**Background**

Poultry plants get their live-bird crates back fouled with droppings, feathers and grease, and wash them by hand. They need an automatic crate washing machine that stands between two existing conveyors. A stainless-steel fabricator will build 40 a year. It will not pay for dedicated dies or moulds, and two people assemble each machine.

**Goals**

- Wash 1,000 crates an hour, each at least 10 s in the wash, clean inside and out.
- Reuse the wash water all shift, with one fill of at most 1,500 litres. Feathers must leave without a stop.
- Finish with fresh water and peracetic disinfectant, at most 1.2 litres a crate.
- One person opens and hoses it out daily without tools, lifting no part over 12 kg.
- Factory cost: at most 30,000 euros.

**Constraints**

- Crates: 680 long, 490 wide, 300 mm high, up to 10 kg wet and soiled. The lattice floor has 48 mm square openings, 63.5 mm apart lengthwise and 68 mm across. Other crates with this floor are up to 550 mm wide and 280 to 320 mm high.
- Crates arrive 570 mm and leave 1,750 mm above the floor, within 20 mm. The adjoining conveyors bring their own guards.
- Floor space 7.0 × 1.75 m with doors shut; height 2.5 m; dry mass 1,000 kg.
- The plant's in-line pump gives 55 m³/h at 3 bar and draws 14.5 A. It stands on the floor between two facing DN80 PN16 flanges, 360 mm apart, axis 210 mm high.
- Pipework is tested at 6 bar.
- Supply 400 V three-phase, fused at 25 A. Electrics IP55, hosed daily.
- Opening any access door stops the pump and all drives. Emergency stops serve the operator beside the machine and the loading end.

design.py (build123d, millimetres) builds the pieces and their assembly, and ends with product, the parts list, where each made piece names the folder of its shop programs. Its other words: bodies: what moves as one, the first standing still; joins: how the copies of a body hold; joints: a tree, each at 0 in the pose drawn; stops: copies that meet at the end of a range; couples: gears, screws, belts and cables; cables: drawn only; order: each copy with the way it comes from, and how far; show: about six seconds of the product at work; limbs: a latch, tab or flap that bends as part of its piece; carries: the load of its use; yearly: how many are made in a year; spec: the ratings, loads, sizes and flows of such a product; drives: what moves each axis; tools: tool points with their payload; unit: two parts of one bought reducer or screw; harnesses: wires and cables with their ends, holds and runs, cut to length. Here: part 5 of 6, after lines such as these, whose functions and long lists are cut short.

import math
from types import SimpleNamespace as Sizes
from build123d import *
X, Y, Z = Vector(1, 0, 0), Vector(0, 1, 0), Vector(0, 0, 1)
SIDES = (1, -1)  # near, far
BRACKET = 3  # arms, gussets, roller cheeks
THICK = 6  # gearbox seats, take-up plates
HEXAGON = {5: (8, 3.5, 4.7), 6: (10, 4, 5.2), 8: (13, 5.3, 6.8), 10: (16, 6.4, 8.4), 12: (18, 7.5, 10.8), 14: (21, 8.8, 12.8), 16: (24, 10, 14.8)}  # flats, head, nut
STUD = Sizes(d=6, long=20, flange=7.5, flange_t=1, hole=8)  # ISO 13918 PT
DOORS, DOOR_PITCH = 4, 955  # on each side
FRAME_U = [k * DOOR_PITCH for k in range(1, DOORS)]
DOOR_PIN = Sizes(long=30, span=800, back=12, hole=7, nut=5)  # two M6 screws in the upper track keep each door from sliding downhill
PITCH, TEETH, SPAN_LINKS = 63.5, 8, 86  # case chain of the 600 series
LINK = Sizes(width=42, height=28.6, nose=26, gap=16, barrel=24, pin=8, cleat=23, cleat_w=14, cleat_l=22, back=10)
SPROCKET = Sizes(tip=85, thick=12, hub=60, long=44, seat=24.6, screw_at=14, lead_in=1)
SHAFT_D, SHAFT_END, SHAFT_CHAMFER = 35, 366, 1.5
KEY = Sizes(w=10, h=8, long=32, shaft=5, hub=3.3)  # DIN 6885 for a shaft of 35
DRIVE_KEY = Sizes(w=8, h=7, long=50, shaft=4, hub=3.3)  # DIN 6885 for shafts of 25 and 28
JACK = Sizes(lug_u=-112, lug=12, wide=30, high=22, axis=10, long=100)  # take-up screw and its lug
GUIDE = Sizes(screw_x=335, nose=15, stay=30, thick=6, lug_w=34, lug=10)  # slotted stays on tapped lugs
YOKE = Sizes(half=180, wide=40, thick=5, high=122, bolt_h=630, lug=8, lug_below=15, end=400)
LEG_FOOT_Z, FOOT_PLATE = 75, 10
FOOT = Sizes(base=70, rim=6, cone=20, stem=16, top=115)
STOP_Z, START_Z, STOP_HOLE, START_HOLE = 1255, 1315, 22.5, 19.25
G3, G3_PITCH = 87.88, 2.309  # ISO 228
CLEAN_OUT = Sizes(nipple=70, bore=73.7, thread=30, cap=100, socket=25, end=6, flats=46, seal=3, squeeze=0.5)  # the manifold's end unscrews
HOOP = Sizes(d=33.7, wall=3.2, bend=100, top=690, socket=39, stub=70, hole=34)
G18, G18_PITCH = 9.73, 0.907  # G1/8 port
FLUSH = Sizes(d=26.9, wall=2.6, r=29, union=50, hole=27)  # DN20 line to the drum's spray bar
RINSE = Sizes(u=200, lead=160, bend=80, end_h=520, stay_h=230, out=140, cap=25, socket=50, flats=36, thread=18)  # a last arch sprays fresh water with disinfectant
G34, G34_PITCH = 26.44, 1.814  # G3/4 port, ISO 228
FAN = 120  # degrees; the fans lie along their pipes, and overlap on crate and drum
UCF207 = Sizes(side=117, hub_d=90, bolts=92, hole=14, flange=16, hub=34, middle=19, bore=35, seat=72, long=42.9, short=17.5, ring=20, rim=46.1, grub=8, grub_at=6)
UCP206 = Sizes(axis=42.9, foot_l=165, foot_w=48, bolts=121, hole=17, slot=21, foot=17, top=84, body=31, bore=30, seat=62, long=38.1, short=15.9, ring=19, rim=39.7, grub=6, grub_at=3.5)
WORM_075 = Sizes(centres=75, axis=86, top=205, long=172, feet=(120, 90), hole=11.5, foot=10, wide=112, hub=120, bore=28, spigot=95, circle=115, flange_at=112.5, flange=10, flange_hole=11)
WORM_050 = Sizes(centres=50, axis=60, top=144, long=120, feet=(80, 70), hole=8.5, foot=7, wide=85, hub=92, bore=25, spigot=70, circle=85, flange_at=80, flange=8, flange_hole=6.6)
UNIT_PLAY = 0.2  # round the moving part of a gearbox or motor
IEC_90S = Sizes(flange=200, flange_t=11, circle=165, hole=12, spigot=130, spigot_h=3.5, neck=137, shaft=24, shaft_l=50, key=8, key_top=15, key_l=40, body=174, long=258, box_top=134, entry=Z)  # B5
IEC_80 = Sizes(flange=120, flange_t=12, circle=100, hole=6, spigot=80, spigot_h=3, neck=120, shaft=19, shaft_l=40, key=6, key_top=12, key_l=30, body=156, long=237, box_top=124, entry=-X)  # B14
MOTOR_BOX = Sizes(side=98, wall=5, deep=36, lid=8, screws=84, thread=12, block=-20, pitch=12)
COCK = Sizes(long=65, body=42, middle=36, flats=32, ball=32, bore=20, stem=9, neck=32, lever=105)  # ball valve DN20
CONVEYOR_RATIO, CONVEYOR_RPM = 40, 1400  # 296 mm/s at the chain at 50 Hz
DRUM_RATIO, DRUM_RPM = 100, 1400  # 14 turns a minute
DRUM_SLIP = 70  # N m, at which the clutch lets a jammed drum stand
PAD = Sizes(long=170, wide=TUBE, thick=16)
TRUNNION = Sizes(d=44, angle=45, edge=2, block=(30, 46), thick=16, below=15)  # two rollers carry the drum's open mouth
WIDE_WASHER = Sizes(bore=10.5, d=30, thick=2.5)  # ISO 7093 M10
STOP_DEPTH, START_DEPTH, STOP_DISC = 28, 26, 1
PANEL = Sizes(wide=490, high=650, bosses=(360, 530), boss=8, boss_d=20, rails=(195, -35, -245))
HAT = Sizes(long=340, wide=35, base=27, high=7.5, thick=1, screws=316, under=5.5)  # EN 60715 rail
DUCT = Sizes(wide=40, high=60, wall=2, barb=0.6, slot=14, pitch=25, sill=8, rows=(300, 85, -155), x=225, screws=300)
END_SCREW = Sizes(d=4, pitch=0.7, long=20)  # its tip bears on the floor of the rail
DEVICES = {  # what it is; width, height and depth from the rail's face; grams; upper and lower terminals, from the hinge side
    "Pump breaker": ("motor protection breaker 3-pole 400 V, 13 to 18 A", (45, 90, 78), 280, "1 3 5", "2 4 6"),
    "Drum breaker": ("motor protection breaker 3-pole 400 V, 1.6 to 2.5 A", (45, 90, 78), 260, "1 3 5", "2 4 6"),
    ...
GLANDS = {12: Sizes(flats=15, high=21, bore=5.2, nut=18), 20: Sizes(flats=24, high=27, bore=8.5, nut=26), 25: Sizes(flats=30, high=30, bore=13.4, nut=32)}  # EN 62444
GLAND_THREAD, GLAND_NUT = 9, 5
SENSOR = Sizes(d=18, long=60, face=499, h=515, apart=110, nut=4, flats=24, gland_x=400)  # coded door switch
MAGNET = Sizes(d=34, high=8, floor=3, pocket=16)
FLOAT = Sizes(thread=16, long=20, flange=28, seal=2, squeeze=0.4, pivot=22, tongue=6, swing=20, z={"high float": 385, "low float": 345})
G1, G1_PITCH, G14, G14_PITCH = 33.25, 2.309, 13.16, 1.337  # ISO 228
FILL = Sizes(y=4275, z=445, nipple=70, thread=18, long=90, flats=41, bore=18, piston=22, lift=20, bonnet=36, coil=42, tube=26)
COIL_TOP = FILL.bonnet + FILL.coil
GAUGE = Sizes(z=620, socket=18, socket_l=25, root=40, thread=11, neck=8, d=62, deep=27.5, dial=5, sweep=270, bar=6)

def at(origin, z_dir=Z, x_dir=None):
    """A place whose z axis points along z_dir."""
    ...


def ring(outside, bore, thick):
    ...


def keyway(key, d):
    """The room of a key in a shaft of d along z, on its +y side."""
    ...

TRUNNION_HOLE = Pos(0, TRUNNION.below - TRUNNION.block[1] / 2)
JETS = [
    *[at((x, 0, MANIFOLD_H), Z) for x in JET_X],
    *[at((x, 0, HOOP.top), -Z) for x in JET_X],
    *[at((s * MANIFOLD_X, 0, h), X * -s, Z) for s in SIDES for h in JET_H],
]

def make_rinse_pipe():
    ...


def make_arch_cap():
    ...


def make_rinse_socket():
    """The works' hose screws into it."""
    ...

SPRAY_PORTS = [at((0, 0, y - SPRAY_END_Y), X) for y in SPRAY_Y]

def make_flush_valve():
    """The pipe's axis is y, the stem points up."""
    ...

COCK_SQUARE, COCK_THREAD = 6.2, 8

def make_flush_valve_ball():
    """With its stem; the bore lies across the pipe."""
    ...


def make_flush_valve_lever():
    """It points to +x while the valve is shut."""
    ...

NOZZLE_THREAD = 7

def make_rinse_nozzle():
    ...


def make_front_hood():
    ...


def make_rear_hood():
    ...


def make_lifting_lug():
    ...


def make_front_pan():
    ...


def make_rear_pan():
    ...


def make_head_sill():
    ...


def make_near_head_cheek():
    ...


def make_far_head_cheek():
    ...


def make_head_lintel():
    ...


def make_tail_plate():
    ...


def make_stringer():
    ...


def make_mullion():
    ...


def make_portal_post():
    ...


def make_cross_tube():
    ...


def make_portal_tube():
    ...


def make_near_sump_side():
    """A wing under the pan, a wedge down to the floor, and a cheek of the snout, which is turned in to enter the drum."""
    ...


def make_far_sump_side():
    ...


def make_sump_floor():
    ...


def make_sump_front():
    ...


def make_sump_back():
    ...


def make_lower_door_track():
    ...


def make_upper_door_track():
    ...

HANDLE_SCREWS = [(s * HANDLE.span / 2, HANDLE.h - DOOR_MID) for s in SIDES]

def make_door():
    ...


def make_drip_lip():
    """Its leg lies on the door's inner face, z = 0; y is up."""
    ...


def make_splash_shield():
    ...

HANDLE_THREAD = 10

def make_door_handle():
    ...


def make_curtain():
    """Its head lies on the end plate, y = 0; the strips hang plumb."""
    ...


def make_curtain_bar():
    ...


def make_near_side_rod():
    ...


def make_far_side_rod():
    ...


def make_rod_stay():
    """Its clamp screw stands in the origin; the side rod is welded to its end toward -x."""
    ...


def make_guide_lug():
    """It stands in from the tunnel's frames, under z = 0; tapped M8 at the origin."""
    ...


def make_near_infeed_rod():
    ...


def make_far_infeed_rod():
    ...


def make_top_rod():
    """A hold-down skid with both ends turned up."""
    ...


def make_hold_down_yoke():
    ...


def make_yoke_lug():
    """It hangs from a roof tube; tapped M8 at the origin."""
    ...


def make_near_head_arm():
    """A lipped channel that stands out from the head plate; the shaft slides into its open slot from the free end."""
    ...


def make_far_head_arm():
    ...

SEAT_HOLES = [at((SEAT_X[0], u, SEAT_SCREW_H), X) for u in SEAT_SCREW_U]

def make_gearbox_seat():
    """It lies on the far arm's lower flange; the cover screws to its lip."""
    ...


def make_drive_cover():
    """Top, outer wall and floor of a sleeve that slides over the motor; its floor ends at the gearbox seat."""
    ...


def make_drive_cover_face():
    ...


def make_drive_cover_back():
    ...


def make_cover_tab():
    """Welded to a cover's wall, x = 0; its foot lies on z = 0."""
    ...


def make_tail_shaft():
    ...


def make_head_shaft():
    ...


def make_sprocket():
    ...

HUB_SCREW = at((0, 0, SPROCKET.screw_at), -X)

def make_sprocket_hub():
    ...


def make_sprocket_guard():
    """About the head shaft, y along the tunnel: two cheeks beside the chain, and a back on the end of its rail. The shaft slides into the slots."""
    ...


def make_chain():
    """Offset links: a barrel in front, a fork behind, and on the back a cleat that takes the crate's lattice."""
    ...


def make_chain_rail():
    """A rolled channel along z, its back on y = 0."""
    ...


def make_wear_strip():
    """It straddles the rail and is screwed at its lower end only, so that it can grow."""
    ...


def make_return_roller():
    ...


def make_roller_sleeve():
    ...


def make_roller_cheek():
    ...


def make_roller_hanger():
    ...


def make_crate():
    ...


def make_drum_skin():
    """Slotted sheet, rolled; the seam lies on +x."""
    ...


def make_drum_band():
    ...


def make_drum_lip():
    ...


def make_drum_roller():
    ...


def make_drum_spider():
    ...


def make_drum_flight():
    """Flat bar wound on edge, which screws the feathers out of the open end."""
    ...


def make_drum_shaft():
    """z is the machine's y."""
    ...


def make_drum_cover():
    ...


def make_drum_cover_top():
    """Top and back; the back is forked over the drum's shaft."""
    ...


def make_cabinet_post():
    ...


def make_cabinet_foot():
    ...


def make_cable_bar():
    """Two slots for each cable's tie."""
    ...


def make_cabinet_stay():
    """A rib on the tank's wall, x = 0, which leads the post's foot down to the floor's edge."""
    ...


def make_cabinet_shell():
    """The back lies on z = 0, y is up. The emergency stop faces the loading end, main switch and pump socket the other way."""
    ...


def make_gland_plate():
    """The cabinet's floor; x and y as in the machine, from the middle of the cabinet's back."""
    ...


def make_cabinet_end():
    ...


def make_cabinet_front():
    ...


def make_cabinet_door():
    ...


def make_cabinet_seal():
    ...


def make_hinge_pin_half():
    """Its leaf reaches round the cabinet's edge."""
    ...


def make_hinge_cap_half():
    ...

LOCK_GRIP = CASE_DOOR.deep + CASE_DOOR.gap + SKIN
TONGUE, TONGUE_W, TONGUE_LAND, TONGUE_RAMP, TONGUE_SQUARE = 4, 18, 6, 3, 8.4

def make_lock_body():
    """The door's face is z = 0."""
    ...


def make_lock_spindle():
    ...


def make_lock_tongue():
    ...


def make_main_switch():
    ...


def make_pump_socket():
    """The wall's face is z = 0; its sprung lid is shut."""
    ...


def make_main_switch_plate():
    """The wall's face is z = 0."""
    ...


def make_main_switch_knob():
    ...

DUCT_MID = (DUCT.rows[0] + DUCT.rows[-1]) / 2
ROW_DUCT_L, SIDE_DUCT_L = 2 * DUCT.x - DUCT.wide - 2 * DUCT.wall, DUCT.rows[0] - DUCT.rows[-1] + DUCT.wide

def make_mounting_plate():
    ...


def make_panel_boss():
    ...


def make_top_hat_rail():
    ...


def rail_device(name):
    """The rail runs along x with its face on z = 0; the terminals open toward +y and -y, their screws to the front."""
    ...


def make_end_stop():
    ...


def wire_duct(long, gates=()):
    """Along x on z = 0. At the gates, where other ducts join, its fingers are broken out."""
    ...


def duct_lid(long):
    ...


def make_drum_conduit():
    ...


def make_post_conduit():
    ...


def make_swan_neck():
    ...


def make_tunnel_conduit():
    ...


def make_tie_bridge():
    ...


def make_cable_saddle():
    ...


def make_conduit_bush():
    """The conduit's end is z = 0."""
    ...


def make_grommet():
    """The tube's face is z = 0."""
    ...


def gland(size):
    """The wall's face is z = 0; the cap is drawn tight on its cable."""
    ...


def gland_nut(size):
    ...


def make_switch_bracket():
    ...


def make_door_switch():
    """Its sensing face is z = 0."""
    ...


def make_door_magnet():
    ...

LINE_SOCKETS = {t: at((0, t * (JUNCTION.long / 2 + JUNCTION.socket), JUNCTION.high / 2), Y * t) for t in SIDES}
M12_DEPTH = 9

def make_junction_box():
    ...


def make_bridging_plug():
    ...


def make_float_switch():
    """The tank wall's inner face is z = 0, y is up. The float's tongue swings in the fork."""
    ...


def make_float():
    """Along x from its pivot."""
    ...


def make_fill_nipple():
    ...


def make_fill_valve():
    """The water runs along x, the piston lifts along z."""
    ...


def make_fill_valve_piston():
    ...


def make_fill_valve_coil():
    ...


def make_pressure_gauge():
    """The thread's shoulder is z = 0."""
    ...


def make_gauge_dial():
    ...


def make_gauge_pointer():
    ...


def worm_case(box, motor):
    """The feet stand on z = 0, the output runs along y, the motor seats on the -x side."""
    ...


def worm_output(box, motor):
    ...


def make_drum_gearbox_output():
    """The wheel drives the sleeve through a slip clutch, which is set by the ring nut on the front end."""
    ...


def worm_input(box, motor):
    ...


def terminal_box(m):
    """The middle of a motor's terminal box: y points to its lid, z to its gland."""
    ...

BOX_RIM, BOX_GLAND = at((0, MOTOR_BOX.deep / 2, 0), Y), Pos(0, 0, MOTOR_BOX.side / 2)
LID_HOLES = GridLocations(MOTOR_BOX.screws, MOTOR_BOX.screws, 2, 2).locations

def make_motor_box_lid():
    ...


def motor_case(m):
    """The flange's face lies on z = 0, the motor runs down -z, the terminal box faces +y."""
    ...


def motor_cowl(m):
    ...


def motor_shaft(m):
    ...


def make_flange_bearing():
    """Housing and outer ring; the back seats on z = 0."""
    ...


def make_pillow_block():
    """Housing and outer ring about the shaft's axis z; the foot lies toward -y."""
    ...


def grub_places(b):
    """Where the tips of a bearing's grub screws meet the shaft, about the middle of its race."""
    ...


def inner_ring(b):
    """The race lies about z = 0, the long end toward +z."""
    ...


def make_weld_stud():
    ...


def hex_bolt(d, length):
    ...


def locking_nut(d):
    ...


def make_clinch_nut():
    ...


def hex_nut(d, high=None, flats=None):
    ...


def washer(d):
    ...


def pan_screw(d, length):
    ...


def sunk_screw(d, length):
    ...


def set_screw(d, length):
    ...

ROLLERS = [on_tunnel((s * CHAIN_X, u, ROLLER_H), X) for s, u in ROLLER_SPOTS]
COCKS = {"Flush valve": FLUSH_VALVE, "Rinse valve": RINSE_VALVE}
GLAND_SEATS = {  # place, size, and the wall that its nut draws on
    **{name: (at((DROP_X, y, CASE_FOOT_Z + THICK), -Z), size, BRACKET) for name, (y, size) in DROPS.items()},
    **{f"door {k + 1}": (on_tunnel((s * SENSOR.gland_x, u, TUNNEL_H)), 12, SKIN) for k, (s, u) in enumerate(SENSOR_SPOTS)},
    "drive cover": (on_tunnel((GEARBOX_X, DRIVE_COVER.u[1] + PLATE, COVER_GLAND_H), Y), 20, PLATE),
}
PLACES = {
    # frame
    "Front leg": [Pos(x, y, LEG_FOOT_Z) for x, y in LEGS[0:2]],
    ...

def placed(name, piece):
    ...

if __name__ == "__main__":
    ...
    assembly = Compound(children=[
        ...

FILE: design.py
        *placed("Arch cap", make_arch_cap()),  # Arch cap
        *placed("Rinse nozzle", make_rinse_nozzle()),  # Rinse nozzle
        *placed("Rinse pipe", make_rinse_pipe()),  # Rinse pipe
        *placed("Rinse valve", make_flush_valve()),  # Rinse valve
        *placed("Rinse valve ball", make_flush_valve_ball()),  # Rinse valve ball
        *placed("Rinse valve lever", make_flush_valve_lever()),  # Rinse valve lever
        *placed("Rinse valve nut", hex_nut(6)),  # Rinse valve nut
        *placed("Rinse socket", make_rinse_socket()),  # Rinse socket
        *placed("Front pan", make_front_pan()),  # Front pan
        *placed("Rear pan", make_rear_pan()),  # Rear pan
        *placed("Front hood", make_front_hood()),  # Front hood
        *placed("Rear hood", make_rear_hood()),  # Rear hood
        *placed("Head sill", make_head_sill()),  # Head sill
        *placed("Near head cheek", make_near_head_cheek()),  # Near head cheek
        *placed("Far head cheek", make_far_head_cheek()),  # Far head cheek
        *placed("Head lintel", make_head_lintel()),  # Head lintel
        *placed("Tail plate", make_tail_plate()),  # Tail plate
        *placed("Stringer", make_stringer()),  # Stringer
        *placed("Lifting lug", make_lifting_lug()),  # Lifting lug
        *placed("Mullion", make_mullion()),  # Mullion
        *placed("Portal post", make_portal_post()),  # Portal post
        *placed("Cross tube", make_cross_tube()),  # Cross tube
        *placed("Portal tube", make_portal_tube()),  # Portal tube
        *placed("Near sump side", make_near_sump_side()),  # Near sump side
        *placed("Far sump side", make_far_sump_side()),  # Far sump side
        *placed("Sump floor", make_sump_floor()),  # Sump floor
        *placed("Sump front", make_sump_front()),  # Sump front
        *placed("Sump back", make_sump_back()),  # Sump back
        *placed("Lower door track", make_lower_door_track()),  # Lower door track
        *placed("Upper door track", make_upper_door_track()),  # Upper door track
        *placed("Splash shield", make_splash_shield()),  # Splash shield
        *placed("Door pin nut", hex_nut(6, DOOR_PIN.nut, 11)),  # Door pin nut
        *placed("Door pin", hex_bolt(6, DOOR_PIN.long)),  # Door pin
        *placed("Door", make_door()),  # Door
        *placed("Drip lip", make_drip_lip()),  # Drip lip
        *placed("Door handle", make_door_handle()),  # Door handle
        *placed("Handle screw", hex_bolt(6, 10)),  # Handle screw
        *placed("Curtain", make_curtain()),  # Curtain
        *placed("Curtain bar", make_curtain_bar()),  # Curtain bar
        *placed("Curtain bolt", hex_bolt(6, 20)),  # Curtain bolt
        *placed("Curtain nut", locking_nut(6)),  # Curtain nut
        *placed("Near side rod", make_near_side_rod()),  # Near side rod
        *placed("Far side rod", make_far_side_rod()),  # Far side rod
        *placed("Rod stay", make_rod_stay()),  # Rod stay
        *placed("Guide lug", make_guide_lug()),  # Guide lug
        *placed("Guide washer", washer(8)),  # Guide washer
        *placed("Guide clamp screw", hex_bolt(8, 20)),  # Guide clamp screw
        *placed("Near infeed rod", make_near_infeed_rod()),  # Near infeed rod
        *placed("Far infeed rod", make_far_infeed_rod()),  # Far infeed rod
        *placed("Top rod", make_top_rod()),  # Top rod
        *placed("Hold-down yoke", make_hold_down_yoke()),  # Hold-down yoke
        *placed("Yoke lug", make_yoke_lug()),  # Yoke lug
        *placed("Yoke washer", washer(8)),  # Yoke washer
        *placed("Yoke clamp screw", hex_bolt(8, 16)),  # Yoke clamp screw
        *placed("Near head arm", make_near_head_arm()),  # Near head arm
        *placed("Far head arm", make_far_head_arm()),  # Far head arm
        *placed("Gearbox seat", make_gearbox_seat()),  # Gearbox seat
        *placed("Chain rail", make_chain_rail()),  # Chain rail
        *placed("Sprocket guard", make_sprocket_guard()),  # Sprocket guard
        *placed("Wear strip", make_wear_strip()),  # Wear strip
        *placed("Strip screw", sunk_screw(6, 20)),  # Strip screw
        *placed("Strip nut", locking_nut(6)),  # Strip nut
        *placed("Roller cheek", make_roller_cheek()),  # Roller cheek
        *placed("Roller hanger", make_roller_hanger()),  # Roller hanger
        *placed("Return roller", make_return_roller()),  # Return roller
        *placed("Roller sleeve", make_roller_sleeve()),  # Roller sleeve
        *placed("Roller bolt", hex_bolt(10, 80)),  # Roller bolt
        *placed("Roller nut", locking_nut(10)),  # Roller nut
        *placed("Head shaft", make_head_shaft()),  # Head shaft
        *placed("Tail shaft", make_tail_shaft()),  # Tail shaft
        *placed("Sprocket", make_sprocket()),  # Sprocket
        *placed("Sprocket hub", make_sprocket_hub()),  # Sprocket hub
        *placed("Sprocket key", keyway(KEY, SHAFT_D)),  # Sprocket key
        *placed("Sprocket set screw", set_screw(8, 12)),  # Sprocket set screw
        *placed("Flange bearing", make_flange_bearing()),  # Flange bearing
        *placed("Flange bearing ring", inner_ring(UCF207)),  # Flange bearing ring
        *placed("Flange bearing grub", set_screw(8, 8)),  # Flange bearing grub
        *placed("Bearing bolt", hex_bolt(12, 40)),  # Bearing bolt
        *placed("Bearing washer", washer(12)),  # Bearing washer
        *placed("Bearing nut", locking_nut(12)),  # Bearing nut
        *placed("Chain", make_chain()),  # Chain
        *placed("Take-up screw", hex_bolt(10, JACK.long)),  # Take-up screw
        *placed("Take-up lock nut", hex_nut(10)),  # Take-up lock nut
        *placed("Conveyor drive key", keyway(DRIVE_KEY, WORM_075.bore)),  # Conveyor drive key
        *placed("Conveyor gearbox", worm_case(WORM_075, IEC_90S)),  # Conveyor gearbox
        *placed("Conveyor gearbox output", worm_output(WORM_075, IEC_90S)),  # Conveyor gearbox output
        *placed("Conveyor gearbox worm", worm_input(WORM_075, IEC_90S)),  # Conveyor gearbox worm
        *placed("Conveyor motor", motor_case(IEC_90S)),  # Conveyor motor
        *placed("Conveyor motor cowl", motor_cowl(IEC_90S)),  # Conveyor motor cowl
        *placed("Conveyor motor shaft", motor_shaft(IEC_90S)),  # Conveyor motor shaft
        *placed("Conveyor motor bolt", hex_bolt(10, 35)),  # Conveyor motor bolt
        *placed("Conveyor motor nut", hex_nut(10)),  # Conveyor motor nut
        *placed("Seat washer", washer(10)),  # Seat washer
        *placed("Seat bolt", hex_bolt(10, 30)),  # Seat bolt
        *placed("Seat nut", hex_nut(10)),  # Seat nut
        *placed("Drive cover", make_drive_cover()),  # Drive cover
        *placed("Drive cover face", make_drive_cover_face()),  # Drive cover face
        *placed("Drive cover back", make_drive_cover_back()),  # Drive cover back
        *placed("Cover tab", make_cover_tab()),  # Cover tab
        *placed("Drive cover screw", hex_bolt(6, 10)),  # Drive cover screw
        *placed("Drive cover nut", hex_nut(6)),  # Drive cover nut
        *placed("Crate", make_crate()),  # Crate
        *placed("Drum shaft", make_drum_shaft()),  # Drum shaft
        *placed("Drum skin", make_drum_skin()),  # Drum skin
        *placed("Drum band", make_drum_band()),  # Drum band
        *placed("Drum lip", make_drum_lip()),  # Drum lip
        *placed("Drum spider", make_drum_spider()),  # Drum spider
        *placed("Drum flight", make_drum_flight()),  # Drum flight
        *placed("Drum roller", make_drum_roller()),  # Drum roller
        *placed("Trunnion washer", ring(WIDE_WASHER.d, WIDE_WASHER.bore, WIDE_WASHER.thick)),  # Trunnion washer
        *placed("Trunnion bolt", hex_bolt(10, 70)),  # Trunnion bolt
        *placed("Pillow block", make_pillow_block()),  # Pillow block
        *placed("Pillow block ring", inner_ring(UCP206)),  # Pillow block ring
        *placed("Pillow block grub", set_screw(6, 6)),  # Pillow block grub
        *placed("Pillow block washer", washer(14)),  # Pillow block washer
        *placed("Pillow block bolt", hex_bolt(14, 35)),  # Pillow block bolt
        *placed("Drum drive key", keyway(DRIVE_KEY, WORM_050.bore)),  # Drum drive key
        *placed("Drum gearbox", worm_case(WORM_050, IEC_80)),  # Drum gearbox
        *placed("Drum gearbox output", make_drum_gearbox_output()),  # Drum gearbox output
        *placed("Drum gearbox worm", worm_input(WORM_050, IEC_80)),  # Drum gearbox worm
        *placed("Drum motor", motor_case(IEC_80)),  # Drum motor
        *placed("Drum motor cowl", motor_cowl(IEC_80)),  # Drum motor cowl
        *placed("Drum motor shaft", motor_shaft(IEC_80)),  # Drum motor shaft
        *placed("Drum motor screw", hex_bolt(6, 16)),  # Drum motor screw
        *placed("Shelf bolt", hex_bolt(8, 20)),  # Shelf bolt
        *placed("Shelf nut", hex_nut(8)),  # Shelf nut
        *placed("Drum cover", make_drum_cover()),  # Drum cover
        *placed("Drum cover top", make_drum_cover_top()),  # Drum cover top
        *placed("Drum cover stud", make_weld_stud()),  # Drum cover stud
        *placed("Drum cover nut", hex_nut(6)),  # Drum cover nut
        *placed("Cabinet post", make_cabinet_post()),  # Cabinet post
        *placed("Cabinet foot", make_cabinet_foot()),  # Cabinet foot
        *placed("Cabinet bolt", hex_bolt(8, 20)),  # Cabinet bolt
        *placed("Cabinet nut", hex_nut(8)),  # Cabinet nut
        *placed("Cabinet stay", make_cabinet_stay()),  # Cabinet stay
        *placed("Cabinet shell", make_cabinet_shell()),  # Cabinet shell
        *placed("Cabinet end", make_cabinet_end()),  # Cabinet end
        *placed("Gland plate", make_gland_plate()),  # Gland plate
        *placed("Cabinet front", make_cabinet_front()),  # Cabinet front
        *placed("Cabinet door", make_cabinet_door()),  # Cabinet door
        *placed("Cabinet seal", make_cabinet_seal()),  # Cabinet seal
        *placed("Hinge pin half", make_hinge_pin_half()),  # Hinge pin half
        *placed("Hinge cap half", make_hinge_cap_half()),  # Hinge cap half
        *placed("Hinge screw", hex_bolt(6, 12)),  # Hinge screw
        *placed("Lock body", make_lock_body()),  # Lock body
        *placed("Lock spindle", make_lock_spindle()),  # Lock spindle
        *placed("Lock tongue", make_lock_tongue()),  # Lock tongue
        *placed("Lock screw", hex_bolt(6, 10)),  # Lock screw
        *placed("Lock nut", hex_nut(22, 5, 27)),  # Lock nut
        *placed("Main switch", make_main_switch()),  # Main switch
        *placed("Main switch plate", make_main_switch_plate()),  # Main switch plate
        *placed("Main switch knob", make_main_switch_knob()),  # Main switch knob
        *placed("Panel boss", make_panel_boss()),  # Panel boss
        *placed("Panel screw", hex_bolt(6, 10)),  # Panel screw
        *placed("Mounting plate", make_mounting_plate()),  # Mounting plate
        *placed("Clinch nut", make_clinch_nut()),  # Clinch nut
        *placed("Top hat rail", make_top_hat_rail()),  # Top hat rail
        *placed("Rail screw", hex_bolt(6, 10)),  # Rail screw
        *placed("Pump breaker", rail_device("Pump breaker")),  # Pump breaker
        *placed("Drum breaker", rail_device("Drum breaker")),  # Drum breaker
        *placed("Conveyor breaker", rail_device("Conveyor breaker")),  # Conveyor breaker
        *placed("Control breaker", rail_device("Control breaker")),  # Control breaker
        *placed("Control supply", rail_device("Control supply")),  # Control supply
        *placed("Pump contactor", rail_device("Pump contactor")),  # Pump contactor
        *placed("Drum contactor", rail_device("Drum contactor")),  # Drum contactor
        *placed("Conveyor inverter", rail_device("Conveyor inverter")),  # Conveyor inverter
        *placed("Safety relay", rail_device("Safety relay")),  # Safety relay
        *placed("Logic relay", rail_device("Logic relay")),  # Logic relay
        *placed("Supply terminal", rail_device("Supply terminal")),  # Supply terminal
        *placed("Terminal", rail_device("Terminal")),  # Terminal
        *placed("Earth terminal", rail_device("Earth terminal")),  # Earth terminal
        *placed("End stop", make_end_stop()),  # End stop
        *placed("End stop screw", set_screw(END_SCREW.d, END_SCREW.long)),  # End stop screw
        *placed("Row duct", wire_duct(ROW_DUCT_L)),  # Row duct
        *placed("Row duct lid", duct_lid(ROW_DUCT_L)),  # Row duct lid
        *placed("Side duct", wire_duct(SIDE_DUCT_L, [y - DUCT_MID for y in DUCT.rows])),  # Side duct
        *placed("Side duct lid", duct_lid(SIDE_DUCT_L)),  # Side duct lid
        *placed("Duct screw", hex_bolt(6, 10)),  # Duct screw
        *placed("Stop disc", ring(60, STOP_HOLE, STOP_DISC)),  # Stop disc
        *placed("Pump socket", make_pump_socket()),  # Pump socket
        *placed("Socket screw", hex_bolt(5, 16)),  # Socket screw
        *placed("Socket nut", hex_nut(5)),  # Socket nut
        *placed("Earth stud", hex_bolt(6, 16)),  # Earth stud
        *placed("Earth base nut", hex_nut(6)),  # Earth base nut
        *placed("Earth nut", hex_nut(6)),  # Earth nut
        *placed("Cable bar", make_cable_bar()),  # Cable bar
        *placed("Tunnel conduit", make_tunnel_conduit()),  # Tunnel conduit
        *placed("Drum conduit", make_drum_conduit()),  # Drum conduit
        *placed("Post conduit", make_post_conduit()),  # Post conduit
        *placed("Swan neck", make_swan_neck()),  # Swan neck
        *placed("Conduit bush", make_conduit_bush()),  # Conduit bush
        *placed("Grommet", make_grommet()),  # Grommet
        *placed("Cable saddle", make_cable_saddle()),  # Cable saddle
        *placed("Tie bridge", make_tie_bridge()),  # Tie bridge
        *placed("Gland M12", gland(12)),  # Gland M12
        *placed("Gland M20", gland(20)),  # Gland M20
        *placed("Gland M25", gland(25)),  # Gland M25
        *placed("Gland nut M12", gland_nut(12)),  # Gland nut M12
        *placed("Gland nut M20", gland_nut(20)),  # Gland nut M20
        *placed("Gland nut M25", gland_nut(25)),  # Gland nut M25
        *placed("Motor gland", gland(20)),  # Motor gland
        *placed("Motor box lid", make_motor_box_lid()),  # Motor box lid
        *placed("Lid screw", pan_screw(4, 16)),  # Lid screw
        *placed("Switch bracket", make_switch_bracket()),  # Switch bracket
        *placed("Door switch", make_door_switch()),  # Door switch
        *placed("Switch front nut", hex_nut(SENSOR.d, SENSOR.nut, SENSOR.flats)),  # Switch front nut
        *placed("Switch back nut", hex_nut(SENSOR.d, SENSOR.nut, SENSOR.flats)),  # Switch back nut
        *placed("Door magnet", make_door_magnet()),  # Door magnet
        *placed("Magnet screw", hex_bolt(6, 10)),  # Magnet screw
        *placed("Junction box", make_junction_box()),  # Junction box
        *placed("Junction screw", hex_bolt(6, 10)),  # Junction screw
        *placed("Bridging plug", make_bridging_plug()),  # Bridging plug
        *placed("Float switch", make_float_switch()),  # Float switch
        *placed("Float", make_float()),  # Float
        *placed("Float seal", ring(FLOAT.flange, FLOAT.thread, FLOAT.seal)),  # Float seal
        *placed("Float nut", hex_nut(FLOAT.thread, GLAND_NUT, 22)),  # Float nut
        *placed("Fill nipple", make_fill_nipple()),  # Fill nipple
        *placed("Fill valve", make_fill_valve()),  # Fill valve
        *placed("Fill valve piston", make_fill_valve_piston()),  # Fill valve piston
        *placed("Fill valve coil", make_fill_valve_coil()),  # Fill valve coil
        *placed("Fill valve nut", hex_nut(FILL.tube, GLAND_NUT, 32)),  # Fill valve nut
        *placed("Gauge socket", ring(GAUGE.socket, G14, GAUGE.socket_l)),  # Gauge socket
        *placed("Pressure gauge", make_pressure_gauge()),  # Pressure gauge
        *placed("Gauge dial", make_gauge_dial()),  # Gauge dial
        *placed("Gauge pointer", make_gauge_pointer()),  # Gauge pointer
    ])


# ---- The product
def copies(*names):
    """Every copy of these pieces; a name with a number is that one copy."""
    return [copy for name in names for copy in ([f"{name}-{k + 1}" for k in range(len(PLACES[name]))] if name in PLACES else [name])]


def place_of(copy):
    piece, number = copy.rsplit("-", 1)
    return PLACES[piece][int(number) - 1]


def listed(vector):
    return [round(v, 6) for v in vector]


def thread(male, d, pitch, start, end):
    return {"male": male, "d": d, "pitch": pitch, "from": listed(start), "to": listed(end)}


def tapped(d, pitch, places, start, end):
    """Female threads along the z axes of these places."""
    return [thread(False, d, pitch, (place * Pos(0, 0, start)).position, (place * Pos(0, 0, end)).position) for place in places]


def threaded(d, pitch, start, end):
    """A male thread along the piece's z axis."""
    return [thread(True, d, pitch, Z * start, Z * end)]


def box_threads(m):
    box = terminal_box(m)
    return tapped(4, 0.7, [box * BOX_RIM * hole for hole in LID_HOLES], 0, -MOTOR_BOX.thread) + tapped(20, 1.5, [box * BOX_GLAND], 0, -MOTOR_BOX.wall)


def made(name, material="stainless steel 304", finish=None, **more):
    return {"folder": name.lower().replace(" ", "_").replace("-", "_"), "material": material, "finish": finish or material, **more}


def bought(name, grams, material="stainless steel 304", finish=None, **more):
    return {"bought": name, "grams": grams, "material": material, "finish": finish or material, **more}


def hinge(name, place, **more):
    """A body of the same name turns on the frame about the place's z axis."""
    return {"name": name, "type": "hinge", "on": "frame", "moves": name, "at": listed(place.position), "axis": listed(place.z_axis.direction), **more}


def slide(name, place, travel, **more):
    return {**hinge(name, place), "type": "slide", "range": list(travel), **more}


def put(way, travel, *names):
    """A step for each name, or list of copies."""
    return [{"put": copies(name) if isinstance(name, str) else name, "from": listed(way), "travel": travel} for name in names]


def put_pairs(travel, *names):
    """Near copies from the near side, far ones from the far side."""
    return [step for name in names for k, s in enumerate(SIDES) for step in put(X * s, travel, copies(name)[k::2])]


def fit(travel, *names, aside=0, then=()):
    """Each copy goes in along its own z axis, having come along its own y by aside, and before that by the moves in then."""
    steps = []
    for name in names:
        ways = {}
        for copy in copies(name) if isinstance(name, str) else name:
            own = Plane(place_of(copy))
            moves = [move for move in (own.z_dir * travel, own.y_dir * aside, *then) if move.length]
            ways.setdefault(tuple(tuple(listed(move)) for move in moves), []).append(copy)
        steps += [{"put": alike, "path": [list(move) for move in path]} for path, alike in ways.items()]
    return steps


def group(name, first, *steps):
    return {"group": name, "steps": [{"put": copies(first)}, *steps]}


def lead_in(name, *moves):
    return [{"put": copies(name) if isinstance(name, str) else name, "path": [listed(move) for move in moves]}]


CONVEYOR_GEARBOX = f"worm gearbox 075, ratio {CONVEYOR_RATIO}, bore 28, motor 90 B5"
DRUM_GEARBOX = f"worm gearbox 050, ratio {DRUM_RATIO}, bore 25, motor 80 B14, with built-in slip clutch set to {DRUM_SLIP} N m"
CONVEYOR_ENGINE = f"three-phase motor, IEC frame 90S B5, 1.1 kW, {CONVEYOR_RPM} rpm, 400 V, 2.6 A, IP55"
DRUM_ENGINE = f"three-phase motor, IEC frame 80 B14, 0.75 kW, {DRUM_RPM} rpm, 400 V, 1.9 A, IP55"
FLANGE_UNIT = "flanged bearing unit UCF207, stainless, shaft 35, bolts 92 apart"
PILLOW_UNIT = "pillow block UCP206, stainless, shaft 30, 42.9 high, bolts 121 apart"
DRAIN_VALVE = "butterfly valve wafer DN100, PN16, EPDM liner, with notched lever"
BALL_VALVE = "stainless ball valve DN20, butt-weld ends, full bore, PTFE seats, PN40, with lever"
CRATE_CHAIN = f"acetal crate chain with cleats and stainless pins, pitch {PITCH}, {LINK.width} wide, {2 * SPAN_LINKS + TEETH} links"
STOP_BUTTON = "compact emergency stop, M22 barrel, 40 mm mushroom, twist release, 2 NC 24 V 2 A, IP67"

START_BUTTON = "sealed start button, M19 barrel, momentary, 1 NO 24 V 2 A, IP67"
BULLET_HINGE = "stainless edge hinge, barrel 12 x 60, lift-off, with a weld-on door half"
QUARTER_TURN = "quarter-turn cabinet lock, M22 barrel, square key 7, IP65"
SWITCH_HANDLE = "padlockable rotary handle 0-1, M22 barrel, IP65"
FLOAT_SWITCH = "side-entry reed float switch M16, 24 V 0.5 A, 80 C, with 2 m of cable"
FILL_SOLENOID = "stainless solenoid water valve G1 with swivel nut, shut at rest, 10 bar, coil 24 V DC 12 W, IP65, with 2 m of cable"
PRESSURE_GAUGE = "stainless back-entry pressure gauge 63, 0 to 6 bar, G1/4"
WIRE_DUCT = "slotted wiring duct 40 x 60"
WHITE, CREAM, MOTOR_GREY, VALVE_BLUE = "#e6e4da plastic", "#ddd8c0 plastic", "#8a8f94 paint", "#2b8a9c paint"
NOZZLE_THREADS = threaded(G18, G18_PITCH, 0, -NOZZLE_THREAD)
GLAND_SIZES = {"Motor gland": 20, **{f"Gland M{size}": size for size in GLANDS}}

FASTENERS = {  # A2 stainless
    "ISO7045 M4x16": ["Lid screw"],
    "ISO4017 M5x16": ["Socket screw"],
    "ISO4017 M6x10": ["Handle screw", "Drive cover screw", "Panel screw", "Rail screw", "Duct screw", "Lock screw", "Magnet screw", "Junction screw"],
    "ISO4017 M6x12": ["Hinge screw"],
    "ISO4017 M6x16": ["Drum motor screw", "Earth stud"],
    "ISO4017 M6x20": ["Curtain bolt"],
    "ISO4017 M6x30": ["Door pin"],
    "ISO4017 M8x16": ["Yoke clamp screw"],
    "ISO4017 M8x20": ["Guide clamp screw", "Shelf bolt", "Cabinet bolt"],
    "ISO4017 M10x30": ["Seat bolt"],
    "ISO4017 M10x35": ["Conveyor motor bolt"],
    "ISO4017 M10x70": ["Trunnion bolt"],
    "ISO4017 M10x80": ["Roller bolt"],
    "ISO4017 M10x100": ["Take-up screw"],
    "ISO4017 M12x40": ["Bearing bolt"],
    "ISO4017 M14x35": ["Pillow block bolt"],
    "ISO4017 M16x70": ["Valve bolt"],
    "ISO10642 M6x20": ["Strip screw"],
    "ISO4026 M4x20": ["End stop screw"],
    "ISO4026 M6x6": ["Pillow block grub"],
    "ISO4026 M8x8": ["Flange bearing grub"],
    "ISO4026 M8x12": ["Sprocket set screw"],
    "ISO4032 M5": ["Socket nut"],
    "ISO4032 M6": ["Drive cover nut", "Drum cover nut", "Guard nut", "Earth base nut", "Earth nut"],
    "ISO4032 M8": ["Shelf nut", "Cabinet nut"],
    "ISO4032 M10": ["Take-up lock nut", "Conveyor motor nut", "Seat nut"],
    "ISO4032 M16": ["Valve nut"],
    "ISO4035 M16": ["Foot lock nut"],
    "ISO7040 M6": ["Curtain nut", "Strip nut"],
    "ISO7040 M10": ["Roller nut"],
    "ISO7040 M12": ["Bearing nut"],
    "CLINCH M6": ["Clinch nut"],
    "ISO7089 M8": ["Guide washer", "Yoke washer"],
    "ISO7089 M10": ["Seat washer"],
    "ISO7089 M12": ["Bearing washer"],
    "ISO7089 M14": ["Pillow block washer"],
}

PIECES = {
    **{name: made(name) for name in PLACES},  # pickled stainless steel, unless listed below
    **{name: {"bought": size, "material": "stainless steel 304", "finish": "stainless steel 304"} for size, names in FASTENERS.items() for name in names},
    "Return roller": made("Return roller", "acetal (POM)", CREAM),
    "Drum roller": made("Drum roller", "acetal (POM)", "grey plastic"),
    "Trunnion block": made("Trunnion block", threads=tapped(10, 1.5, [TRUNNION_HOLE], TRUNNION.thick, 0)),
    "Wear strip": made("Wear strip", "acetal (POM)", WHITE),
    "Curtain": made("Curtain", "rubber EPDM", "#666a74 plastic"),
    "Rinse arch": made("Rinse arch", threads=tapped(G18, G18_PITCH, JETS, FLUSH.d / 2, FLUSH.d / 2 - FLUSH.wall - 1)),
    "Spray hoop": made("Spray hoop", threads=tapped(G18, G18_PITCH, JETS, HOOP.d / 2, HOOP.d / 2 - HOOP.wall - 1)),
    "Spray bar": made("Spray bar", threads=tapped(G18, G18_PITCH, SPRAY_PORTS, FLUSH.d / 2, FLUSH.d / 2 - FLUSH.wall - 1)),
    "Foot plate": made("Foot plate", threads=tapped(FOOT.stem, 2, [Pos()], 0, FOOT_PLATE)),
    "Bearing pad": made("Bearing pad", threads=tapped(14, 2, [Pos(s * UCP206.bolts / 2, 0) for s in SIDES], PAD.thick, 0)),
    "Take-up lug": made("Take-up lug", threads=tapped(10, 1.5, [Pos(JACK.axis - JACK.high / 2, 0)], 0, JACK.lug)),
    "Mounting plate": made("Mounting plate", "galvanised steel DX51D"),
    "Panel boss": made("Panel boss", threads=tapped(6, 1, [Pos()], PANEL.boss, 0)),
    "Guide lug": made("Guide lug", threads=tapped(8, 1.25, [Pos()], 0, -GUIDE.lug)),
    "Yoke lug": made("Yoke lug", threads=tapped(8, 1.25, [Pos()], YOKE.lug / 2, -YOKE.lug / 2)),
    "Gearbox seat": made("Gearbox seat", threads=tapped(6, 1, SEAT_HOLES, 0, THICK)),
    "Sprocket hub": made("Sprocket hub", threads=tapped(8, 1.25, [HUB_SCREW], SPROCKET.hub / 2, SHAFT_D / 2 - 0.5)),
    **{name: bought("weld stud M6 x 20, ISO 13918 PT, A2", 4.6, threads=threaded(STUD.d, 1, STUD.long, STUD.flange_t)) for name in ("Drum cover stud", "Guard stud")},
    "Trunnion washer": bought("wide washer 10.5 x 30 x 2.5, A2", 12),
    **{name: bought(f"cable gland M{size} x 1.5, IP68", size ** 2 / 10, threads=threaded(size, 1.5, 0, -GLAND_THREAD)) for name, size in GLAND_SIZES.items()},
    **{f"Gland nut M{size}": bought(f"gland lock nut M{size} x 1.5", size / 2, threads=tapped(size, 1.5, [Pos()], 0, GLAND_NUT)) for size in GLANDS},
    "Door pin nut": bought("hexagon weld nut M6, DIN 929, A2", 3, threads=tapped(6, 1, [Pos()], DOOR_PIN.nut, 0)),
    "Conduit bush": bought("sealing bush for conduit 20, cable 7 to 9", 3, "rubber EPDM", "black rubber"),
    "Grommet": bought("open grommet, hole 16, wall 2, bore 10", 2, "rubber EPDM", "black rubber"),
    "Motor box lid": bought("terminal box lid with gasket, supplied with the motor", 200, "aluminium A380", MOTOR_GREY),
    "Door switch": bought("coded magnetic safety switch M18, 2 NO 24 V 0.2 A, IP69K, with 1 m of cable", 70, threads=threaded(SENSOR.d, 1, 0, -SENSOR.long)),
    **{f"Switch {end} nut": bought("sensor nut M18 x 1", 7, threads=tapped(SENSOR.d, 1, [Pos()], 0, SENSOR.nut)) for end in ("front", "back")},
    "Door magnet": bought(f"coded actuator magnet {MAGNET.d} x {MAGNET.high}, potted", 20, "PBT-GF30", "#c0281e plastic"),
    "Junction box": bought("series junction box for four safety switches, M12 sockets, 24 V, IP69K", 330, "PBT-GF30", "dark grey plastic", threads=tapped(12, 1, [LINE_SOCKETS[-1]], 0, -M12_DEPTH - 1)),
    "Bridging plug": bought("M12 bridging plug, which ends a safety line", 10, "PBT-GF30", "black plastic", threads=threaded(12, 1, 0, -M12_DEPTH)),
    "Float switch": bought(FLOAT_SWITCH, 14, "PP", WHITE, threads=threaded(FLOAT.thread, 1.5, 0, -FLOAT.long)),
    "Float": bought(FLOAT_SWITCH, 8, "PP", WHITE),
    "Float seal": bought("flat seal 16 x 28 x 2", 1, "rubber EPDM", "black rubber"),
    "Float nut": bought("lock nut M16 x 1.5", 1, "PP", WHITE, threads=tapped(FLOAT.thread, 1.5, [Pos()], 0, GLAND_NUT)),
    "Fill nipple": bought("weld nipple G1 x 70", 165, threads=threaded(G1, G1_PITCH, FILL.nipple, FILL.nipple - FILL.thread - 4)),
    "Fill valve": bought(FILL_SOLENOID, 900, threads=threaded(FILL.tube, 1, COIL_TOP + GLAND_NUT, COIL_TOP - 2) + tapped(G1, G1_PITCH, [at((0, 0, 0), X * s) for s in SIDES], FILL.long / 2, FILL.long / 2 - FILL.thread - 2)),
    "Fill valve piston": bought(FILL_SOLENOID, 120, "stainless steel 430"),
    "Fill valve coil": bought(FILL_SOLENOID, 180, "PBT-GF30", "black plastic"),
    "Fill valve nut": bought(FILL_SOLENOID, 14, threads=tapped(FILL.tube, 1, [Pos()], 0, GLAND_NUT)),
    "Gauge socket": bought("weld socket G1/4 x 25", 23, threads=tapped(G14, G14_PITCH, [Pos()], GAUGE.socket_l, 0)),
    "Pressure gauge": bought(PRESSURE_GAUGE, 110, threads=threaded(G14, G14_PITCH, 0, -GAUGE.thread)),
    "Gauge dial": bought(PRESSURE_GAUGE, 4, "aluminium 5052-H32", "white paint"),
    "Gauge pointer": bought(PRESSURE_GAUGE, 0.4, "aluminium 5052-H32", "black paint"),
    "Pump socket": bought("panel socket IEC 60309, 3P+E 400 V 32 A, IP67", 240, "PA6", "#c0281e plastic"),
    "Stop disc": bought("yellow backing disc 60 for a 22 mm button", 3, "PVC", "#e8c020 plastic"),
    **{f"{name} duct": bought(f"{WIRE_DUCT}, {long} long", 0.3 * long, "PVC", "grey plastic") for name, long in (("Row", ROW_DUCT_L), ("Side", SIDE_DUCT_L))},
    **{f"{name} duct lid": bought(f"lid of {WIRE_DUCT}, {long} long", 0.13 * long, "PVC", "grey plastic") for name, long in (("Row", ROW_DUCT_L), ("Side", SIDE_DUCT_L))},
    "Wash nozzle": bought(f"flat fan nozzle G1/8, {FAN} degrees, 14 l/min at 3 bar", 14, threads=NOZZLE_THREADS),
    "Rinse nozzle": bought(f"flat fan nozzle G1/8, {FAN} degrees, 1.6 l/min at 3 bar", 14, threads=NOZZLE_THREADS),
    "Arch cap": bought("butt-weld cap 26.9 x 2.6", 40),
    "Rinse socket": bought("butt-weld adapter 26.9 to G3/4 female", 175, threads=tapped(G34, G34_PITCH, [Pos()], RINSE.socket, RINSE.socket - RINSE.thread)),
    "Drum nozzle": bought(f"ball-joint fan nozzle G1/8, {FAN} degrees, 10 l/min at 3 bar", 30, "PP", "#e8622a plastic", threads=NOZZLE_THREADS),
    "Pump elbow": bought("butt-weld elbow 90 degrees, 88.9 x 3, radius 114", 1150),
    "Riser elbow": bought("butt-weld elbow 90 degrees, 88.9 x 3, radius 76", 770),
    "Flush elbow": bought("butt-weld elbow 90 degrees, 26.9 x 2.6, radius 29", 70),
    "Pipe union": bought("butt-weld pipe union DN20", 270),
    **{valve + part: entry for valve in COCKS for part, entry in (
        ("", bought(BALL_VALVE, 360)),
        (" ball", bought(BALL_VALVE, 75, threads=threaded(6, 1, COCK.neck + BRACKET + COCK_THREAD, COCK.neck + BRACKET))),
        (" lever", bought(BALL_VALVE, 55)),
        (" nut", bought(BALL_VALVE, 2.5, threads=tapped(6, 1, [Pos()], 0, HEXAGON[6][2]))),
    )},
    "Manifold nipple": bought("weld nipple G3 x 70, schedule 80", 1040, threads=threaded(G3, G3_PITCH, CLEAN_OUT.nipple, CLEAN_OUT.nipple - CLEAN_OUT.thread)),
    "Manifold seal": bought("flat seal 74 x 87 x 3", 6, "rubber EPDM", "black rubber"),
    "Manifold cap": bought("screw cap G3, PN16", 880, threads=tapped(G3, G3_PITCH, [Pos()], -CLEAN_OUT.socket, 0)),
    "Levelling foot": bought("levelling foot M16, base 70", 520, threads=threaded(FOOT.stem, 2, FOOT.top, FOOT.cone + 12)),
    "Post plug": bought("ribbed insert for square tube 50 x 50 x 2", 16, "HDPE", "#b4b4b0 plastic"),
    "Door handle": bought("bow handle, M6 at 224", 380, finish="#5a5a56 paint", threads=tapped(6, 1, [Pos(x, 0, 0) for x, y in HANDLE_SCREWS], 0, HANDLE_THREAD)),
    "Sprocket key": bought("parallel key DIN6885 A 10 x 8 x 32", 19),
    "Conveyor drive key": bought("parallel key DIN6885 A 8 x 7 x 50", 21),
    "Drum drive key": bought("parallel key DIN6885 A 8 x 7 x 50", 21),
    "Chain": bought(CRATE_CHAIN, 17000, "acetal (POM)", WHITE),
    "Flange bearing": bought(FLANGE_UNIT, 1284),
    "Flange bearing ring": bought(FLANGE_UNIT, 216, "stainless steel 420", threads=tapped(UCF207.grub, 1.25, grub_places(UCF207), (UCF207.rim - UCF207.bore) / 2, 0)),
    "Pillow block": bought(PILLOW_UNIT, 1160),
    "Pillow block ring": bought(PILLOW_UNIT, 140, "stainless steel 420", threads=tapped(UCP206.grub, 1, grub_places(UCP206), (UCP206.rim - UCP206.bore) / 2, 0)),
    "Conveyor gearbox": bought(CONVEYOR_GEARBOX, 5400, "aluminium A380", MOTOR_GREY),
    "Conveyor gearbox output": bought(CONVEYOR_GEARBOX, 1200, "steel C45"),
    "Conveyor gearbox worm": bought(CONVEYOR_GEARBOX, 1080, "case-hardening steel 16MnCr5"),
    "Conveyor motor": bought(CONVEYOR_ENGINE, 8200, "aluminium A380", MOTOR_GREY, threads=box_threads(IEC_90S)),
    "Conveyor motor cowl": bought(CONVEYOR_ENGINE, 375, "steel DC01", MOTOR_GREY),
    "Conveyor motor shaft": bought(CONVEYOR_ENGINE, 3725, "steel C45"),
    "Drum gearbox": bought(DRUM_GEARBOX, 2100, "aluminium A380", MOTOR_GREY),
    "Drum gearbox output": bought(DRUM_GEARBOX, 680, "steel C45"),
    "Drum gearbox worm": bought(DRUM_GEARBOX, 420, "case-hardening steel 16MnCr5"),
    "Drum motor": bought(DRUM_ENGINE, 6260, "aluminium A380", MOTOR_GREY, threads=box_threads(IEC_80) + tapped(IEC_80.hole, 1, PolarLocations(IEC_80.circle / 2, 4, 45).locations, 0, -IEC_80.flange_t)),
    "Drum motor cowl": bought(DRUM_ENGINE, 285, "steel DC01", MOTOR_GREY),
    "Drum motor shaft": bought(DRUM_ENGINE, 2755, "steel C45"),
    "Drain valve body": bought(DRAIN_VALVE, 3250, "ductile iron", VALVE_BLUE),
    "Drain valve liner": bought(DRAIN_VALVE, 400, "rubber EPDM", "black rubber"),
    "Drain valve disc": bought(DRAIN_VALVE, 1150),
    "Drain valve lever": bought(DRAIN_VALVE, 300, "aluminium A380", "#8f9492 paint"),
    "Emergency stop body": bought(STOP_BUTTON, 45, "PA6", "#e8c020 plastic", threads=threaded(22, 1, 0, -STOP_DEPTH)),
    "Emergency stop head": bought(STOP_BUTTON, 12, "PA6", "#c0281e plastic"),
    "Emergency stop nut": bought("panel nut M22 x 1", 3, "PA6", "black plastic", threads=tapped(22, 1, [Pos()], 0, 5)),
    "Start button body": bought(START_BUTTON, 20, threads=threaded(19, 1, 0, -START_DEPTH)),
    "Start button head": bought(START_BUTTON, 4, "PC", "#3f7f55 plastic"),
    "Start button nut": bought("panel nut M19 x 1", 3, threads=tapped(19, 1, [Pos()], 0, 3)),
    "Cabinet seal": bought("self-adhesive EPDM hollow seal 12 x 15", 160, "rubber EPDM", "black rubber"),
    "Hinge pin half": bought(BULLET_HINGE, 32),
    "Hinge cap half": bought(BULLET_HINGE, 23),
    "Lock body": bought(QUARTER_TURN, 52, threads=threaded(22, 1.5, 0, UNIT_PLAY - LOCK_GRIP)),
    "Lock spindle": bought(QUARTER_TURN, 17, threads=tapped(6, 1, [Pos(0, 0, -LOCK_GRIP - TONGUE)], 0, 12)),
    "Lock tongue": bought("straight lock cam with lead-in ramps, 35 long", 19),
    "Lock nut": bought("panel nut M22 x 1.5", 10, threads=tapped(22, 1.5, [Pos()], 0, 5)),
    "Main switch": bought("load-break isolator 3-pole 400 V 32 A, single-hole mounting", 190, "PA6-GF30", "dark grey plastic", threads=tapped(22, 1, [Pos()], 0, 16)),
    "Main switch plate": bought(SWITCH_HANDLE, 35, "PA6", "#e8c020 plastic", threads=threaded(22, 1, 0, -14)),
    "Main switch knob": bought(SWITCH_HANDLE, 25, "PA6", "#c0281e plastic"),
    "Top hat rail": bought(f"top hat rail EN 60715, 35 x 7.5, {HAT.long} long", 120, "galvanised steel DX51D"),
    **{name: bought(sold, grams, "PA6-GF30", "#7fae3a plastic" if "earth" in sold else "light grey plastic") for name, (sold, size, grams, *sides) in DEVICES.items()},
    "Crate": bought("live poultry crate 680 x 490 x 300", 4500, "HDPE", "#dcdcd4 plastic", prop=True),
}
PIECES["End stop"]["threads"] = tapped(END_SCREW.d, END_SCREW.pitch, [Pos()], DEVICES["End stop"][1][2], 0)

TALL_LEGS = ("Front leg", "Middle leg", "Rear leg")
CRADLE_ARMS = ("Cradle arm", "Far cradle arm")
*FRAME_CAPS, SOLE_CAP = copies("Tube cap")
PLATE_BOSSES, HINGE_BOSSES, ROOF_BOSSES, DOOR_BOSSES = (copies("Panel boss")[a:b] for a, b in ((0, 4), (4, 8), (8, 12), (12, None)))
TANK_SIDES, HEAD_ARMS, HEAD_CHEEKS = ("Near tank side", "Far tank side"), ("Near head arm", "Far head arm"), ("Near head cheek", "Far head cheek")
SUMP_SIDES, SIDE_RODS, INFEED_RODS = ("Near sump side", "Far sump side"), ("Near side rod", "Far side rod"), ("Near infeed rod", "Far infeed rod")
LOW_TUBES, ROOF_TUBES = copies("Cross tube")[:len(FRAME_U)], copies("Cross tube")[len(FRAME_U):]
SILL_CHEEKS, TAIL_CHEEKS, TANK_CHEEKS = (copies("Roller cheek")[k:k + 4] for k in (0, 4, 8))
FRAME_BOWS, END_BOWS = ROOF_TUBES[:-2], ROOF_TUBES[-2:]
FLUSH_RUN = ["Delivery stub", "Flush branch", "Flush elbow-1", "Flush main", "Pipe union-1", "Flush link", "Flush elbow-2", "Flush riser", "Flush elbow-3", "Flush cross pipe", "Flush elbow-4", "Pipe union-2", "Spray bar", "Flush valve", "Flush elbow-5"]
RINSE_RUN = ["Rinse socket", "Rinse valve", "Rinse pipe", "Rinse arch", "Arch cap"]
SUCTION_RUN = ["Near tank side", "Suction stub", "Pump elbow-1", "Pump flange-1"]
DELIVERY_RUN = ["Pump flange-2", "Pump elbow-2", "Delivery stub", "Riser elbow", "Riser", "Manifold", "Manifold nipple"]


def each(count, *names):
    return [copy for copy in copies(*names) for _ in range(count)]


SEAMS = [  # TIG; the copies of the two sides pair off in turn, and the shorter side repeats
    (TANK_SIDES, ["Tank floor"]),
    (TALL_LEGS, TANK_SIDES),
    (["Foot plate"], [*TALL_LEGS, "Tail leg"]),
    (["Tube cap", "Arm cap", "Beam cap"], [*TALL_LEGS, "Tail leg", *CRADLE_ARMS, "Basket post", "Spray bar arm", *each(2, "Trestle beam", *END_BOWS)]),
    ([*CRADLE_ARMS, "Gusset"], ["Front leg"]),
    (["Gusset"], CRADLE_ARMS),
    (["Front drum bearer"], [*CRADLE_ARMS, "Bearing pad", "Drum gearbox shelf", "Drum cover stud"]),
    (["Drum bearer"], ["Middle leg", "Trunnion block"]),
    (["Spray bar arm"], ["Front leg-1"]),
    (["Pipe clip"], ["Spray bar arm", "Middle leg-1", "Spray bar", "Flush cross pipe"]),
    (["Spout stay"], ["Middle leg", *SUMP_SIDES]),
    (["Tail rail", "Guard stud"], ["Tail leg"]),
    (["Tail rail", "Floor bearer"], ["Tank floor"]),
    (each(2, "Tail cross rail"), ["Tail rail-1", "Tail rail-2", "Tail leg"]),
    (["Trestle post"], each(2, "Tail cross rail-1", "Trestle beam")),
    (["Take-up plate"], ["Tail rail-1", "Tail rail-2", "Take-up lug"]),
    (["Post stay", "Post brace"], ["Control post"]),
    (["Post brace"], ["Rear pan"]),
    (["Post stay", "Overflow spout", "Strainer guide", "Drain stub", "Delivery stub"], ["Near tank side"]),
    (["Weir", "Bulkhead"], each(2, "Tank floor", *TANK_SIDES)),
    ([SOLE_CAP, "Basket rail"], ["Tank floor", "Basket post", "Bulkhead"]),
    (["Drain flange"], ["Drain stub"]),
    (["Strainer lid"], ["Suction strainer"]),
    *[([a], [b]) for run in (SUCTION_RUN, DELIVERY_RUN, FLUSH_RUN, RINSE_RUN) for a, b in zip(run, run[1:])],
    (["Spray hoop", "Hoop stub", "Tail plate", *LOW_TUBES], ["Manifold"]),
    (["Spray hoop"], ["Hoop stub"]),
    (["Arch stay"], [*HEAD_CHEEKS, *each(2, "Rinse arch")]),
    (["Rinse pipe"], ["Tail plate", *copies("Mullion")[3:-2:2]]),
    (["Front pan", "Front hood"], ["Rear pan", "Rear hood"]),
    (["Front pan", "Rear pan", "Front hood", "Rear hood"], ["Head sill", "Tail plate", "Head lintel", "Tail plate"]),
    (HEAD_CHEEKS, [*each(2, "Head sill", "Head lintel", "Front hood"), "Mullion-1", "Mullion-2"]),
    (["Tail plate"], copies("Mullion")[-2:]),
    (["Mullion"], [*each(4, "Front pan"), *each(6, "Rear pan"), *each(4, "Front hood"), *each(6, "Rear hood")]),
    (["Stringer"], ["Mullion", *each(2, "Front pan", "Rear pan")]),
    (["Lifting lug"], each(2, *FRAME_BOWS[::2], "Front hood", "Rear hood")),
    (["Portal post"], [*HEAD_CHEEKS, *each(2, "Tail plate", "Portal tube", "Head sill")]),
    (each(2, *LOW_TUBES, *FRAME_BOWS), copies("Mullion")[2:-2]),
    (END_BOWS, ["Front hood", "Rear hood"]),
    (SUMP_SIDES, each(2, "Rear pan", "Sump floor", "Sump front", "Sump back")),
    (["Sump front"], ["Front pan"]),
    (["Sump back"], ["Rear pan", "Sump floor"]),
    (["Lower door track"], each(2, "Front pan", "Rear pan")),
    (["Door pin nut"], each(2 * DOORS, "Upper door track")),
    (["Upper door track"], each(2, "Front hood", "Rear hood")),
    (TALL_LEGS, [*each(4, "Front pan"), *each(2, "Rear pan")]),
    (["Guide lug"], [*copies("Portal post")[:2], *copies("Mullion")[2:-2], *copies("Portal post")[2:]]),
    (["Rod stay", *INFEED_RODS], SIDE_RODS),
    (each(2, "Hold-down yoke"), ["Top rod"]),
    (["Yoke lug"], each(2, *ROOF_TUBES)),
    (HEAD_ARMS, HEAD_CHEEKS),
    (["Gearbox seat", "Splash shield"], ["Far head cheek"]),
    (["Gearbox seat"], ["Far head arm", "Drive cover back"]),
    (["Drive cover face"], ["Drive cover", "Cover tab-1"]),
    (["Drum cover"], ["Drum cover top", "Cover tab-2", "Cover tab-3"]),
    (["Chain rail"], each(2, *LOW_TUBES, "Portal tube", "Trestle beam")),
    (["Sprocket guard"], ["Chain rail"]),
    (["Roller cheek"], each(4, "Head sill", "Tail plate", "Tank floor")),
    (["Roller hanger"], each(4, *LOW_TUBES)),
    (["Sprocket"], ["Sprocket hub"]),
    (["Cabinet stay", "Cabinet post"], ["Far tank side"]),
    (["Cabinet post"], ["Cabinet stay", "Cabinet foot", *each(2, "Cable bar")]),
    (["Cabinet end", "Gland plate", "Cabinet front", *PLATE_BOSSES, *HINGE_BOSSES], ["Cabinet shell"]),
    (["Cabinet end", "Gland plate"], ["Cabinet front"]),
    (["Hinge cap half"], ["Cabinet door"]),
    (["Tunnel conduit"], ["Far head cheek", "Tail plate", *copies("Mullion")[3:-2:2]]),
    (["Drum conduit"], ["Far tank side", "Rear leg-2", "Middle leg-2", "Far cradle arm"]),
    (["Post conduit"], ["Far tank side", "Rear leg-2"]),
    (["Swan neck"], ["Post conduit", "Near tank side"]),
    (["Cable saddle", "Tie bridge"], [*each(6, "Rear hood"), *each(2, "Tail plate", "Cabinet post-1")]),
    (["Switch bracket"], ["Mullion-3", "Mullion-4", "Mullion-7", "Mullion-8"]),
    ([*DOOR_BOSSES, "Drip lip"], ["Door"]),
    (ROOF_BOSSES, each(2, "Front hood", "Rear hood")),
    (["Fill nipple", "Gauge socket"], ["Far tank side", "Riser"]),
    (["Drum spider"], ["Drum shaft"]),
    (["Drum spider", "Drum flight", "Drum band", "Drum lip"], ["Drum skin"]),
]


def welds(these, those):
    these, those = copies(*these), copies(*those)
    return [[these[k % len(these)], those[k % len(those)], "weld"] for k in range(max(len(these), len(those)))]


def half(k, *names):
    """The first (0) or the second (1) half of these pieces' copies: head and tail, or near and far."""
    return [copy for name in names for i, copy in enumerate(copies(name)) if 2 * i // len(PLACES[name]) == k]


ON_SHAFT = ("Sprocket", "Sprocket hub", "Sprocket key", "Sprocket set screw", "Flange bearing ring", "Flange bearing grub")
DOOR_NAMES = [f"{side} door {k + 1}" for side in ("near", "far") for k in range(DOORS)]
ROLLER_NAMES = [f"roller {k + 1}" for k in range(len(ROLLERS))]
TRUNNION_NAMES = ["near drum roller", "far drum roller"]
VALVE_NAMES = ["front drain", "rear drain"]
GUIDE_NAMES = ["near guide", "far guide"]
CURTAIN_NAMES = ["head curtain", "tail curtain"]
ROOF_SEATS = [seat for seat in GLAND_SEATS if seat.startswith("door ")]
CURTAIN_LIFT = 100  # the strips then lie on the highest crate
